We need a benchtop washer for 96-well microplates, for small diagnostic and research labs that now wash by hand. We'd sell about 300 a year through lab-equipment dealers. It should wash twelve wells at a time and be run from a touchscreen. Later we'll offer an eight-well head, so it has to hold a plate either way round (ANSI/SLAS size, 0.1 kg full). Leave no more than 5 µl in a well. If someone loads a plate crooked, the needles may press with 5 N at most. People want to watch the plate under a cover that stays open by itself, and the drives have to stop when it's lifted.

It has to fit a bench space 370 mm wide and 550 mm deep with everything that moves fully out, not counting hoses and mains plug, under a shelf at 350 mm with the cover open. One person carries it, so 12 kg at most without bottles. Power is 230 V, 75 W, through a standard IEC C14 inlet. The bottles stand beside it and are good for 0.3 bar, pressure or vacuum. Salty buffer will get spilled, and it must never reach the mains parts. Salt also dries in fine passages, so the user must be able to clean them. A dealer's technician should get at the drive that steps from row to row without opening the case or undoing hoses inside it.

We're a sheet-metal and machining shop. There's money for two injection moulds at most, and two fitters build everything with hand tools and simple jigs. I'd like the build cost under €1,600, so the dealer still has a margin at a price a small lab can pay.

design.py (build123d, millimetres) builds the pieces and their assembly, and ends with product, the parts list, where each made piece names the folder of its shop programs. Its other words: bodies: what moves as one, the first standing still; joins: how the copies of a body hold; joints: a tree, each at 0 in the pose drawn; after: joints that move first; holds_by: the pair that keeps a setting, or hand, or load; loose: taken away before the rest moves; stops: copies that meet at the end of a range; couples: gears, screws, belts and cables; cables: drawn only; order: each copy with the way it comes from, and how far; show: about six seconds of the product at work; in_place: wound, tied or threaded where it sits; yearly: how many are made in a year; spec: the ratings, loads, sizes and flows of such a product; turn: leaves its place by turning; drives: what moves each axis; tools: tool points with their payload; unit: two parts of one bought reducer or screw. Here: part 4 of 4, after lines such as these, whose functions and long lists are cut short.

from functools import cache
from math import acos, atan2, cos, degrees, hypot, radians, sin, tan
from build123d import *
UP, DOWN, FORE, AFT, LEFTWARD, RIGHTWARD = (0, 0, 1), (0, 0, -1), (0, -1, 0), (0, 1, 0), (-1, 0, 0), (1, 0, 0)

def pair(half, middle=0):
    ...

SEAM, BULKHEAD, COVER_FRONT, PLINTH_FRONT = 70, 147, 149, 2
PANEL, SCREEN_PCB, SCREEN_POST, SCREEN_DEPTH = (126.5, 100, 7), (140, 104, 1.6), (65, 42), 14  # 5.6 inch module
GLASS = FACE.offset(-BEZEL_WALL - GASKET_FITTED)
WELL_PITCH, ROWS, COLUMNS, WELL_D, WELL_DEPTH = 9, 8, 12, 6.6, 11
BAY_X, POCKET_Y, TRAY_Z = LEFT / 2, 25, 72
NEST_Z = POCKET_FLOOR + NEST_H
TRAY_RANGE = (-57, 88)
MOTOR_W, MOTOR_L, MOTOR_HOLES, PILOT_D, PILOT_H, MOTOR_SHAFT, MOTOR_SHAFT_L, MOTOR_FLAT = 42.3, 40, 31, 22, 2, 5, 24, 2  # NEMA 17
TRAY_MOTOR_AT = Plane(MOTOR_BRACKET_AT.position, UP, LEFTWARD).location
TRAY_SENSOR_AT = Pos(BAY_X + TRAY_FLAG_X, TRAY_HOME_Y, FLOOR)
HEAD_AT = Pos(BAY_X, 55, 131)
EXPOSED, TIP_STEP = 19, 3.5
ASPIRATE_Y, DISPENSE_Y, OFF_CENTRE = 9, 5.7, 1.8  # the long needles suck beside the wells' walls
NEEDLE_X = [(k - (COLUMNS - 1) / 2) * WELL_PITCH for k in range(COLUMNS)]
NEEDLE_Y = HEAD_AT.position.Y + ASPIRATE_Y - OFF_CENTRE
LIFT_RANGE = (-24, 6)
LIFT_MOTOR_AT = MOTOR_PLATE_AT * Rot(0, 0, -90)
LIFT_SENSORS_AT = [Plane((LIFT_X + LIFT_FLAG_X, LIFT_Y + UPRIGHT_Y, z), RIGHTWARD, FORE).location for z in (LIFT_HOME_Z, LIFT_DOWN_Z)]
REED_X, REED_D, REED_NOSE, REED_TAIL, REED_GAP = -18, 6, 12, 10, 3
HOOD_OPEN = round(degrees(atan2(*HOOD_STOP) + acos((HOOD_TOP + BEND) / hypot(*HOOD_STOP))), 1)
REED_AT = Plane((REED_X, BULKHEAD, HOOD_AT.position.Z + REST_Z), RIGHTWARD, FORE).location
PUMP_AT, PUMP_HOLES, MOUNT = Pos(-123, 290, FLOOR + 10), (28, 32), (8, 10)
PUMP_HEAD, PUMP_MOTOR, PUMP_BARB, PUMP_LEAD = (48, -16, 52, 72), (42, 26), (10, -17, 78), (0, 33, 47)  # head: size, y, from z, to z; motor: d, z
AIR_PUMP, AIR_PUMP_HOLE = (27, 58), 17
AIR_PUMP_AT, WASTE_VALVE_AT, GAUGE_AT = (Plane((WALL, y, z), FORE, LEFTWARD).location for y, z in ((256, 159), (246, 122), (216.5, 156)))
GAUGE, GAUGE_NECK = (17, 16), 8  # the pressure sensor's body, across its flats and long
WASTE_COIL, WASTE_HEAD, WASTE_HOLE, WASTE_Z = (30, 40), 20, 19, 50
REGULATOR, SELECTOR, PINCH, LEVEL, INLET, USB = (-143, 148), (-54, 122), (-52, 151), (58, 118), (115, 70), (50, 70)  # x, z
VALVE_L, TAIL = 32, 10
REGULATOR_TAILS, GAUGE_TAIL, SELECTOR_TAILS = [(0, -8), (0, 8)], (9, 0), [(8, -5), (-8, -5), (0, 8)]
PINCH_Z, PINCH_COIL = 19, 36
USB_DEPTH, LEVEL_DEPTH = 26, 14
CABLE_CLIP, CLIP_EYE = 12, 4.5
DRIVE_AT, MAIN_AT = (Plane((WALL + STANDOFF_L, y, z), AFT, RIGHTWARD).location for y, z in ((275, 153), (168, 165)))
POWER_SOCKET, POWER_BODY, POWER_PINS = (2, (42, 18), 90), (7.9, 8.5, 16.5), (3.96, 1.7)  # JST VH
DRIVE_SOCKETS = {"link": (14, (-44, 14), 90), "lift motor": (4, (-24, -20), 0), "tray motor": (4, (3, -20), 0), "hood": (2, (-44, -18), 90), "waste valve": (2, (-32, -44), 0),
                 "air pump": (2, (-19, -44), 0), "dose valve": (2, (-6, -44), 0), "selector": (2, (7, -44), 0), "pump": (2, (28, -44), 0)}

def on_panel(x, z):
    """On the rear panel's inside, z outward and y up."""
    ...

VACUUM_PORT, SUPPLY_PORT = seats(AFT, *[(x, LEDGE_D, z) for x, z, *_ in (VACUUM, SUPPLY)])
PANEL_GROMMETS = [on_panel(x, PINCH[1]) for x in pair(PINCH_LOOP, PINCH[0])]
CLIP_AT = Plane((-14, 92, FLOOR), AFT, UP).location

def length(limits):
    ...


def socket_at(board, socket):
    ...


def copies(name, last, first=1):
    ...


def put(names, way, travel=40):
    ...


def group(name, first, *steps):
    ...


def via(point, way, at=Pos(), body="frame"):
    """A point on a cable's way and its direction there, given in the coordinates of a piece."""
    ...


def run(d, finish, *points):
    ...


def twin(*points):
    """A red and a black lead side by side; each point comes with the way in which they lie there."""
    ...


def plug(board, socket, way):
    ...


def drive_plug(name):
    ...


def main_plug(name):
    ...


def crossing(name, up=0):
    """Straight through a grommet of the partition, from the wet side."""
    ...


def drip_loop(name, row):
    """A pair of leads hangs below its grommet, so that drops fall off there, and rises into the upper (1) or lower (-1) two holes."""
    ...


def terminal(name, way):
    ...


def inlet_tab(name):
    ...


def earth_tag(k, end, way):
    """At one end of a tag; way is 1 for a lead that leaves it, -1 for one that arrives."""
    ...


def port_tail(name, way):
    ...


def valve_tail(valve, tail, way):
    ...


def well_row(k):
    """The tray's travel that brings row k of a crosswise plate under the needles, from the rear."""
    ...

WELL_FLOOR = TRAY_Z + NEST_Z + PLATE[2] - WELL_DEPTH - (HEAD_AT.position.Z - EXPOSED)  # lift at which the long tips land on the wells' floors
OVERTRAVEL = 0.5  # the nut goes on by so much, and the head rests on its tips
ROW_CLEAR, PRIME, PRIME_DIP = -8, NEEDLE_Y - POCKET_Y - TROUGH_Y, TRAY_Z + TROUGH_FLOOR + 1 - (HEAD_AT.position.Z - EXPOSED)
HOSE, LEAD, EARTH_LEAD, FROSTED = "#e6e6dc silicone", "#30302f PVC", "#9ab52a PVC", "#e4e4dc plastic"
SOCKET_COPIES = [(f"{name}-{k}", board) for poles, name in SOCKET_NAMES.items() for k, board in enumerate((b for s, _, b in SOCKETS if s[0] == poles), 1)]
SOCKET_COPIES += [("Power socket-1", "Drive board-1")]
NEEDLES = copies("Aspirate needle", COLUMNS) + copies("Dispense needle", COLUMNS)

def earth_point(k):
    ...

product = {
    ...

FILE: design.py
    "stops": [
        {"joint": "tray", "at": TRAY_RANGE[0], "between": ["Carriage-1", "Bumper-1"]}, {"joint": "tray", "at": TRAY_RANGE[1], "between": ["Carriage-1", "Bumper-3"]},
        {"joint": "lift", "at": LIFT_RANGE[0], "between": ["Nut screw-1", "Lift buffer-1"]}, {"joint": "lift", "at": LIFT_RANGE[1], "between": ["Rail carriage-1", "Stop pin-1"]},
        {"joint": "float", "at": 0, "between": ["Carrier-1", "Lead nut-1"]}, {"joint": "float", "at": length(LIFT_RANGE), "between": ["Rail carriage-1", "Stop pin-1"]},
        {"joint": "hood", "at": 0, "between": ["Hood rest-1", "Hood pad-1"]}, {"joint": "hood", "at": HOOD_OPEN, "between": ["Hood-1", "Bulkhead-1"]},
    ],
    "drives": [
        # At 1 A: 0.21 N m running and 0.33 holding, on a pulley of 12.7, less 5%
        {"joint": "tray", "by": ["Stepper motor-1", "Stepper rotor-1"], "rated": 31, "peak": 49, "speed": 100, "brake": False},
        # At 0.6 A: 0.125 and 0.2 N m, on a lead of 2 at 30% efficiency; the screw locks itself
        {"joint": "lift", "by": ["Lift motor-1", "Lead screw-1"], "rated": 115, "peak": 185, "speed": 20, "brake": False},
    ],
    "tools": [
        {"on": "Tray-1", "at": (BAY_X, POCKET_Y, TRAY_Z + NEST_Z), "payload_kg": 0.1},
        {"on": "Manifold-1", "at": (BAY_X, NEEDLE_Y, HEAD_AT.position.Z - EXPOSED), "payload_kg": 0.03},
    ],
    # Rails
    #   Mains 100-240 V, 2 A: entry module (fuses, two-pole switch) to the supply. The switch cuts both motors, the pumps and the valves.
    #   Earth: module to a stud of its own on the base, and on to the supply; a second stud to the partition, the rear panel and the console cover.
    #   24 V, 4.5 A: supply to the drive board's 10 A power socket; 2.8 A with everything on. It divides there over three fuses, each of which the supply can blow:
    #     1.6 A for the stepper drivers and the 5 V converter, 2 A slow for the vacuum pump, 1.6 A for the valves and the air pump.
    #   5 V, 1 A: converter on the drive board, over the link to the main board, the screen, the light barriers and the pressure sensor.
    #   3.3 V, 0.1 A: regulator on the main board, for the controller and its memory.
    # Loads and inputs
    #   Tray motor (1 A a phase), lift motor (0.6 A): A4988 drivers A1 and A2, sockets "tray motor" and "lift motor". No brakes, no encoders.
    #   Vacuum pump (1.25 A), dose valve (0.25 A), selector (0.17 A), air pump (0.17 A), waste valve (0.33 A): switches Q1 to Q5 and the sockets of those names.
    #   Hood switch: drive board, socket "hood". With the hood open, or its lead broken, it holds both drivers off, whatever the controller asks.
    #   Light barriers, pressure sensor, the float switches of the waste, wash and rinse bottles, screen, USB:
    #     main board, sockets "tray home", "lift home", "lift down", "pressure", "level", "screen" and "usb".
    #     Nothing is dispensed until "lift down" has seen the head reach the wells, so a plate that lies lengthwise or perches stops the run.
    #     The screen shows the bottles' pressure. A run waits for 0.25 bar, times each dose by the reading, and stops if it strays by a tenth or a bottle runs low.
    "cables": [
        run(2.4, "brown PVC", inlet_tab("live"), via((124, 296, 62), DOWN), terminal("live", FORE)),
        run(2.4, "blue PVC", inlet_tab("neutral"), via((108, 296, 62), DOWN), terminal("neutral", FORE)),
        run(2.4, EARTH_LEAD, inlet_tab("earth"), via((115, 300, 42), DOWN), via((116, 302, 26), (0, 0.6, -1)), earth_tag(0, 1, -1)),
        run(2.4, EARTH_LEAD, earth_tag(0, -1, 1), via((72, 307, 28), UP), via((85, 304, 41), (1, -0.3, 0)), terminal("earth", FORE)),
        run(2.4, EARTH_LEAD, earth_tag(1, -1, 1), via((15, 317, 34), (-0.5, 0.1, 1)), earth_tag(2, -1, -1)),
        run(2.4, EARTH_LEAD, earth_tag(1, 1, 1), via((77, 322, 40), (0.1, 0.3, 1)), earth_tag(3, -1, -1)),
        run(2.4, EARTH_LEAD, earth_tag(3, 1, 1), via((95, 295, 150), (0.5, -1, 0)), via((140, 205, 105), (0.2, -0.3, -1)), via((151, 215, 42), (0, 0.3, -1)), earth_tag(4, 1, -1)),
        run(2, "red PVC", terminal("plus", AFT), via((74, 294, 52), UP), via((66, 308, 135), (-0.1, 0.1, 1)), via((2, 0, POWER_BODY[2]), DOWN, socket_at(DRIVE_AT, POWER_SOCKET))),
        run(2, "black PVC", terminal("minus", AFT), via((84, 292, 55), UP), via((70, 313, 135), (-0.1, 0.1, 1)), via((-2, 0, POWER_BODY[2]), DOWN, socket_at(DRIVE_AT, POWER_SOCKET))),
        run(4, "grey PVC", plug(DRIVE_AT, DRIVE_SOCKETS["link"], UP), via((38, 216.5, 168), FORE), main_plug("link")),
        run(4, LEAD, via((0, MOTOR_W / 2 + 5, 5 - MOTOR_L), AFT, TRAY_MOTOR_AT), via((-17, 312, 33), (1, 0, -0.2)), *crossing("tray motor"), via((28, 300, 62), (0.3, -0.4, 1)),
            via((44, 280, 114), UP), drive_plug("tray motor")),
        run(4, LEAD, via((0, MOTOR_W / 2 + 5, 5 - MOTOR_L), AFT, LIFT_MOTOR_AT), via((82, 110, 58), AFT), via((60, 215, 90), (-0.3, 0.8, 0.6)), via((46, 248, 118), (-0.1, 0.3, 1)), drive_plug("lift motor")),
        *twin((via(PUMP_LEAD, UP, PUMP_AT), AFT), (via((-104, 313, 84), (1, -0.7, 0)), (0.6, 0.8, 0)), (via((-62, 256, 90), (1, -0.3, 0.2)), (0.3, 1, 0)), (via((-38, 250, 100), RIGHTWARD), AFT),
              *drip_loop("pumps", -1), (via((46, 280, 84), (0.3, 1, 0.2)), UP), (via((42, 303, 102), (-0.6, 0, 0.8)), (0.8, 0, 0.6)), (drive_plug("pump"), UP)),
        *twin((via((0, -12, 12), FORE, AIR_PUMP_AT), AFT), (via((-14, 265, 132), (-0.2, 0.3, -1)), AFT), (via((-20, 263, 111), (-0.2, -0.5, -1)), AFT), *drip_loop("pumps", 1),
              (via((33, 254, 99), UP), AFT), (drive_plug("air pump"), AFT)),
        *twin((via((0, 0, -PINCH_COIL), DOWN, on_panel(*PINCH)), UP), (via((-40, 288, 157), (1, 0, 0.4)), (0, 0.7, 0.7)), (via((-10, 286, 145), DOWN), AFT), (via((-18, 277, 110), (-0.4, -0.2, -1)), AFT),
              *drip_loop("valves", 1), (via((34, 271, 99), (0, -0.2, 1)), AFT), (drive_plug("dose valve"), AFT)),
        *twin((via((-13, 0, -12), LEFTWARD, on_panel(*SELECTOR)), DOWN), (via((-24, 306, 122), FORE), DOWN), (via((-24, 280, 108), (-0.2, -0.7, -1)), (0, 0.8, -0.6)),
              *drip_loop("valves", -1), (via((33, 283, 98), UP), AFT), (drive_plug("selector"), AFT)),
        *twin((via((WASTE_COIL[0] / 2, 0, 12), RIGHTWARD, WASTE_VALVE_AT), DOWN), (via((-24, 198, 127), (-0.4, -1, 0)), DOWN), *drip_loop("bay", -1),
              (via((36, 215, 100), AFT), UP), (drive_plug("waste valve"), UP)),
        *twin((via((0, 0, -REED_TAIL), DOWN, REED_AT), UP), (via((-21, 172, 130), (-0.2, 1, 0)), UP), *drip_loop("bay", 1),
              (via((36, 208, 124), AFT), UP), (drive_plug("hood"), UP)),
        run(2.5, "grey PVC", via((4, 3.2, 6), AFT, TRAY_SENSOR_AT), via((-30, 72, 20), (1, 0.6, 0)), via((0, 0, CLIP_EYE), RIGHTWARD, CLIP_AT), via((-13, 121, 26), AFT), *crossing("tray home"),
            via((34, 144, 90), UP), main_plug("tray home")),
        run(2.5, "grey PVC", via((0, 0, -GAUGE_NECK), DOWN, GAUGE_AT), via((24, 216.5, 156), RIGHTWARD), via((37, 204, 156), FORE), main_plug("pressure")),
        run(2.5, "grey PVC", via((4, 3.2, 6), AFT, LIFT_SENSORS_AT[0]), via((59, 119, 188), (-0.3, 1, 0)), main_plug("lift home")),
        run(2.5, "grey PVC", via((4, -3.2, 6), FORE, LIFT_SENSORS_AT[1]), via((71, 108, 109), RIGHTWARD), via((81, 119, 114), (0, 1, 0.5)), via((62, 134, 142), (-1, 0.1, 0.8)), main_plug("lift down")),
        run(3.5, "grey PVC", via((0, 0, -LEVEL_DEPTH), DOWN, on_panel(*LEVEL)), via((62, 215, 112), FORE), via((46, 168, 128), (-0.7, -0.4, 0.5)), main_plug("level")),
        run(3.5, "grey PVC", via((0, 0, -USB_DEPTH), DOWN, on_panel(*USB)), via((48, 230, 68), FORE), via((44, 186, 114), (0, -0.2, 1)), main_plug("usb")),
        run(3.5, "grey PVC", via((20, 25, -PANEL[2] - SCREEN_PCB[2] - 4), DOWN, GLASS.location), via((95, 115, 180), (-0.3, 1, 0.4)), main_plug("screen")),
        # Hoses 5 x 8: head, waste valve, waste bottle; trap, filter, vacuum pump, exhaust. 4 x 6: air pump, regulator, bottles. 2 x 4: regulator, pressure sensor.
        # 3 x 5: wash and rinse to the selector; selector, pinch valve, head.
        # The four bottles stand beside the machine, with their own hoses and their float switches' lead
        run(8, HOSE, port_tail("vacuum", DOWN), via((-PUMP_BARB[0], *PUMP_BARB[1:]), FORE, PUMP_AT)),
        run(8, HOSE, via(PUMP_BARB, AFT, PUMP_AT), via((-102.5, 295.3, 111.5), (0.7, 0.45, 0.55)), port_tail("exhaust", UP)),
        run(6, HOSE, via((0, 0, AIR_PUMP[1] + TAIL), UP, AIR_PUMP_AT), via((-110, 256, 158), LEFTWARD), valve_tail(REGULATOR, REGULATOR_TAILS[1], UP)),
        run(6, HOSE, valve_tail(REGULATOR, REGULATOR_TAILS[0], DOWN), via((-125, 274.5, 146), (3, 0, 1)), via((-107, 294, 152), AFT), port_tail("air", UP)),
        run(4, HOSE, valve_tail(REGULATOR, GAUGE_TAIL, DOWN), via((-152, 262, 150), FORE), via((-108, 216.5, 156), RIGHTWARD), via((0, 0, GAUGE[1] + TAIL), DOWN, GAUGE_AT)),
        run(5, HOSE, port_tail("wash", DOWN), via((-66, 294, 86), FORE), via((-64, 278, 101.5), (0.13, 0, 1)), valve_tail(SELECTOR, SELECTOR_TAILS[0], UP)),
        run(5, HOSE, port_tail("rinse", DOWN), via((-42, 294, 86), FORE), via((-44, 278, 101.5), (-0.13, 0, 1)), valve_tail(SELECTOR, SELECTOR_TAILS[1], UP)),
        run(5, HOSE, valve_tail(SELECTOR, SELECTOR_TAILS[2], DOWN), via((-39, 276, 140.5), (1, 0, 0.7)), via((-24, 294, PINCH[1]), AFT), via((0, 0, 0), UP, PANEL_GROMMETS[1]),
            via((-9, 0, PINCH_Z), RIGHTWARD, on_panel(*PINCH)), via((9, 0, PINCH_Z), RIGHTWARD, on_panel(*PINCH)), via((0, 0, 0), DOWN, PANEL_GROMMETS[0]),
            via((-88, 275, 141), (-0.4, -1, -0.3)), via((-108, 212, 129), FORE), via((-47, BULKHEAD, 138), (0.5, -1, 0), body="head"), via((0, 0, 13), DOWN, HEAD_AT * SUPPLY_PORT, "head")),
        run(8, HOSE, via((0, 0, 13), UP, HEAD_AT * VACUUM_PORT, "head"), via((-36, BULKHEAD, 139.5), (-0.4, 1, -0.1), body="head"), via((-70, 192, 127), (-0.1, 1, 0)),
            via((-59, 216, 123), (1, 0.7, -0.2)), *[via((x, 0, WASTE_Z), LEFTWARD, WASTE_VALVE_AT) for x in pair(-WASTE_HEAD / 2)],
            via((-31, 286, 103), (0.6, 0.3, -1)), via((-19, 307, 86), (0.2, 1, -0.1)), port_tail("waste", UP)),
    ],
    "order": [
        {"put": ["Base-1"]},
        put(copies("Foot nut", 4), UP), put(copies("Base nut", 4), FORE, 15), put(copies("Base nut", 8, 5) + copies("Standoff", 12, 9), DOWN), put(copies("Base nut", 10, 9), RIGHTWARD, 15),
        *earth_point(1), *earth_point(2), put(copies("Foot", 4), DOWN), put(copies("Foot screw", 4), DOWN),
        put(["Home sensor-1", "Cable clip-1"], UP), put(copies("Tray sensor screw", 2), UP),
        group("guide", "Carriage-1", put(["Ball bushing-1", "Ball bushing-3"], FORE, 60), put("Ball bushing-2", AFT, 60),
              put("Tray flag-1", DOWN), put(copies("Tray flag screw", 2), DOWN), put(copies("Guide shaft", 2), FORE, 240),
              put(copies("Bumper", 2), FORE), put(copies("Bumper", 4, 3), AFT), put(copies("Shaft support", 2), FORE), put(copies("Shaft support", 4, 3), AFT),
              put(copies("Base dowel", 2), DOWN), put(copies("Shaft set screw", 4), UP)),
        put("@guide", UP, 80), put(copies("Support screw", 8), DOWN),
        group("idler", "Idler bracket-1", put(copies("Bracket nut", 2), UP), put("Idler pin-1", LEFTWARD), put("Idler nut-1", RIGHTWARD),
              put(["Idler-1", "Idler race-1"], LEFTWARD), put("Idler clip-1", AFT)),
        put("@idler", UP, 70), put(copies("Idler screw", 2), DOWN),
        group("tray motor", "Motor bracket-1", put(["Stepper motor-1", "Stepper rotor-1"], RIGHTWARD), put(copies("Tray motor screw", 4), LEFTWARD),
              put("Pulley-1", LEFTWARD), put("Pulley set screw-1", AFT)),
        put("@tray motor", UP, 70),
        {"put": ["Belt-1"], "in_place": "wound"},  # a closed loop, slipped over both pulleys while the motor is slid forward
        put(copies("Tension screw", 2), UP),
        {"put": ["Belt clamp-1"], "path": [[0, 0, -1], [0, 50, 0], [20, 0, 0], [0, 0, 50]]}, put(copies("Clamp screw", 4), UP),
        put(copies("Pump mount", 4), UP, 70), put(copies("Mount screw", 4), DOWN), put("Pump-1", UP, 70), put(copies("Pump screw", 4), UP, 90),
        group("partition", "Partition-1", put(copies("Partition nut", 3), UP, 15), put(copies("Partition nut", 6, 4), FORE, 15), put(copies("Standoff", 8), LEFTWARD),
              *earth_point(3), put([*copies("Lead grommet", 3), "Sensor grommet-1", "Motor grommet-1"], RIGHTWARD)),
        put("@partition", UP, 100), put(copies("Partition screw", 3), DOWN),
        group("bulkhead", "Bulkhead-1", put(copies("Bulkhead nut", 2), UP, 15), put(copies("Bulkhead nut", 4, 3), LEFTWARD, 15),
              put("Hood switch-1", AFT), put("Switch nut-2", FORE), put("Switch nut-1", AFT), put(["Hose grommet-1", *copies("Hood pad", 2)], FORE)),
        put("@bulkhead", LEFTWARD, 180), put(copies("Bulkhead screw", 2), DOWN), put(copies("Bulkhead screw", 4, 3), RIGHTWARD),
        group("carrier", "Carrier-1", put("Lead nut-1", DOWN), put(copies("Nut screw", 2), DOWN, 50)),
        group("arm", "Arm-1", put(copies("Arm dowel", 2), AFT), put("Arm dowel-3", FORE), put(["Lift flag-1", "Splash shield-1"], FORE, 60),
              put(copies("Lift flag screw", 2) + copies("Shield screw", 2), FORE)),
        group("lift", "Upright-1", put(copies("Base dowel", 4, 3), DOWN), put("Stop pin-1", FORE), put(["Rail-1", "Rail carriage-1"], FORE), put(copies("Rail screw", 3), AFT),
              put("Motor plate-1", FORE), put(copies("Motor plate screw", 2), AFT), put(["Lift motor-1", "Lead screw-1"], DOWN, 150), put(copies("Lift motor screw", 4), UP),
              put("Lift buffer-1", UP, 110), put(copies("Home sensor", 3, 2), FORE), put(copies("Lift sensor screw", 4), FORE),
              put("@carrier", UP, 70), put("@arm", FORE, 60), put(copies("Arm screw", 4), FORE, 50)),
        {"put": ["@lift"], "path": [[0, 0, 4], [290, 0, 0]]}, put(copies("Upright screw", 2), DOWN), put(copies("Tie screw", 2), LEFTWARD),
        put("Power supply-1", UP, 210), put("Splash plate-1", UP, 210), put(copies("Supply screw", 4), UP),
        group("screen", ["Screen-1", "Screen board-1"], put("Screen gasket-1", GLASS.z_dir)),
        group("screen frame", "Screen frame-1", put(copies("Frame nut", 2), UP, 15), put("@screen", GLASS.z_dir), put(copies("Screen screw", 4), -GLASS.z_dir)),
        group("console", "Bezel-1", put(copies("Bezel insert", 5), AFT, 70), put("@screen frame", AFT, 90), put(copies("Bezel screw", 4), AFT, 70), put("Roof seal-1", AFT)),
        put("@console", FORE, 150), put(copies("Frame screw", 2), DOWN), put("Bezel screw-5", AFT, 20),
        # With the manifold unhung, four screws free the tray, which lifts off with its posts; four more, under the base, free the plinth. It slides straight out
        # with pan and drain, so the pan can be washed and the belt, bushings and home sensor reached with covers, rear panel and inner hoses in place.
        group("plinth", "Plinth-1", put(copies("Plinth nut", 4), UP, 15), put("Drip pan-1", UP), put("Drain elbow-1", DOWN)),
        put("@plinth", FORE, 380), put(copies("Plinth screw", 4), DOWN),
        group("tray", "Tray-1", put(copies("Tray post", 4), DOWN)),

        {"put": ["@tray"], "path": [[0, 0, 20], [0, -220, 0]]}, put(copies("Sealing washer", 4), UP), put(copies("Tray screw", 4), UP, 60),
        # The row is levelled on a plate in the finished machine: the eccentric is turned with the thumb screws slack, then locked.
        # The lift's flag is then set on the same plate, with the head down and a hex key from the console's open side.
        put("Eccentric-1", AFT, 20),
        group("manifold", "Manifold-1", put(NEEDLES, DOWN), put(["Vacuum barb-1", "Supply barb-1"], AFT), put(copies("Bore plug", 2), LEFTWARD), put(copies("Bore plug", 4, 3), RIGHTWARD)),
        put("@manifold", FORE, 150), put(copies("Thumb screw", 2), FORE), put("Eccentric set screw-1", LEFTWARD),
        *[group(f"hinge {k}", f"Hinge-{k}", put([f"Torque insert-{k}", f"Hinge pin-{k}"], way)) for k, way in ((1, LEFTWARD), (2, RIGHTWARD))],
        group("magnet", "Magnet block-1", put("Hood magnet-1", AFT, 15)),
        group("hood", "Hood-1", put("Left cheek-1", LEFTWARD), put("Right cheek-1", RIGHTWARD), put(copies("Glue bar", 2), DOWN, 70), put(copies("Hood rest", 2), AFT),
              *[{"put": [f"@hinge {k}"], "path": [[inward, 0, 0], [0, 0, -70]]} for k, inward in ((1, 10), (2, -10))], put("@magnet", DOWN)),
        {"put": ["@hood"], "path": [[0, -1, 0], [0, 0, 110]]}, put(copies("Hinge screw", 4), AFT, 200),
        put("Waste valve-1", UP, 100), put(["Air pump-1", "Pressure sensor-1"], LEFTWARD, 180), put([*copies("Valve screw", 10, 7), "Port nut-7"], RIGHTWARD),
        *[group(board, board, put([c for c, on in SOCKET_COPIES if on == board], RIGHTWARD)) for board in ("Drive board-1", "Main board-1")],
        put("@Drive board-1", RIGHTWARD, 160), put("@Main board-1", RIGHTWARD, 160), put(copies("Board screw", 8), RIGHTWARD),
        group("rear panel", "Rear panel-1", put(copies("Inlet nut", 2) + copies("Cover nut", 7, 4), FORE), *earth_point(4),
              put([*copies("Hose port", 2), "Air port-1", *copies("Liquid port", 2), "Filter port-1"], AFT), put(copies("Port nut", 6), FORE), put(copies("Grommet", 2), AFT),
              put(["Regulator-1", "Selector valve-1", "Pinch valve-1", "USB socket-1"], FORE), put("Lock nut-1", AFT), put("Regulator nut-1", AFT), put(copies("Valve screw", 6), AFT),
              put(["Level socket-1", "Mains inlet-1"], AFT), put("Lock nut-2", FORE), put(copies("Inlet screw", 2), AFT)),
        put("@rear panel", AFT, 60), put(copies("Panel screw", 7), AFT),
        put("Left cover-1", LEFTWARD, 180), put(copies("Cover screw", 7, 6), AFT), put(copies("Cover screw", 9, 8), LEFTWARD),
        group("console cover", "Console cover-1", put(copies("Cover nut", 3), UP, 20), *earth_point(5)),
        put("@console cover", UP, 210), put(copies("Cover screw", 3), DOWN), put(copies("Cover screw", 5, 4), AFT),
        put("Intake filter-1", AFT),
        {"put": ["Microplate-1"], "path": [[0, 0, 11], [0, -160, 0]]},
    ],
    "show": [
        {"move": {"tray": PRIME}, "seconds": 0.4},
        {"move": {"hood": HOOD_OPEN}, "seconds": 0.5},
        {"move": {"plate.slide": 11}, "seconds": 0.2},
        {"move": {"plate.turn": 90}, "seconds": 0.4},
        {"move": {"plate.slide": 0}, "seconds": 0.2},
        {"move": {"hood": 0}, "seconds": 0.5},
        {"move": {"lift": PRIME_DIP}, "seconds": 0.3},
        {"move": {"lift": 0}, "seconds": 0.3},
        {"move": {"tray": well_row(0)}, "seconds": 0.3},
        *[step for k in range(ROWS) for step in ({"move": {"lift": WELL_FLOOR - OVERTRAVEL, "float": OVERTRAVEL}, "seconds": 0.15}, {"move": {"lift": ROW_CLEAR, "float": 0}, "seconds": 0.15},
                                                 {"move": {"tray": well_row(k + 1)} if k + 1 < ROWS else {"tray": 0, "lift": 0}, "seconds": 0.1 if k + 1 < ROWS else 0.5})],
    ],
    "spec": {
        "grams": 10100,
        "volts": 230, "watts": 75,
        "mates": [["Motor plate-1", "NEMA 17"], ["Motor bracket-1", "NEMA 17"]],
        "flows": [
            {"of": "water", "bar": 0.25, "in": (HEAD_AT * SUPPLY_PORT * Pos(0, 0, 12)).position, "out": (HEAD_AT * Pos(NEEDLE_X[0], DISPENSE_Y, TIP_STEP - EXPOSED + 1)).position, "bore": 0.5},
            # Suction, so below the room's air: the waste valve opens on the 0.25 bar stored in the bottle, and with all wells dry the pump still holds 0.025
            {"of": "water", "bar": 0.25, "in": (HEAD_AT * Pos(NEEDLE_X[0], ASPIRATE_Y, 1 - EXPOSED)).position, "out": (HEAD_AT * VACUUM_PORT * Pos(0, 0, 12)).position, "bore": 0.8},
        ],
    },
}
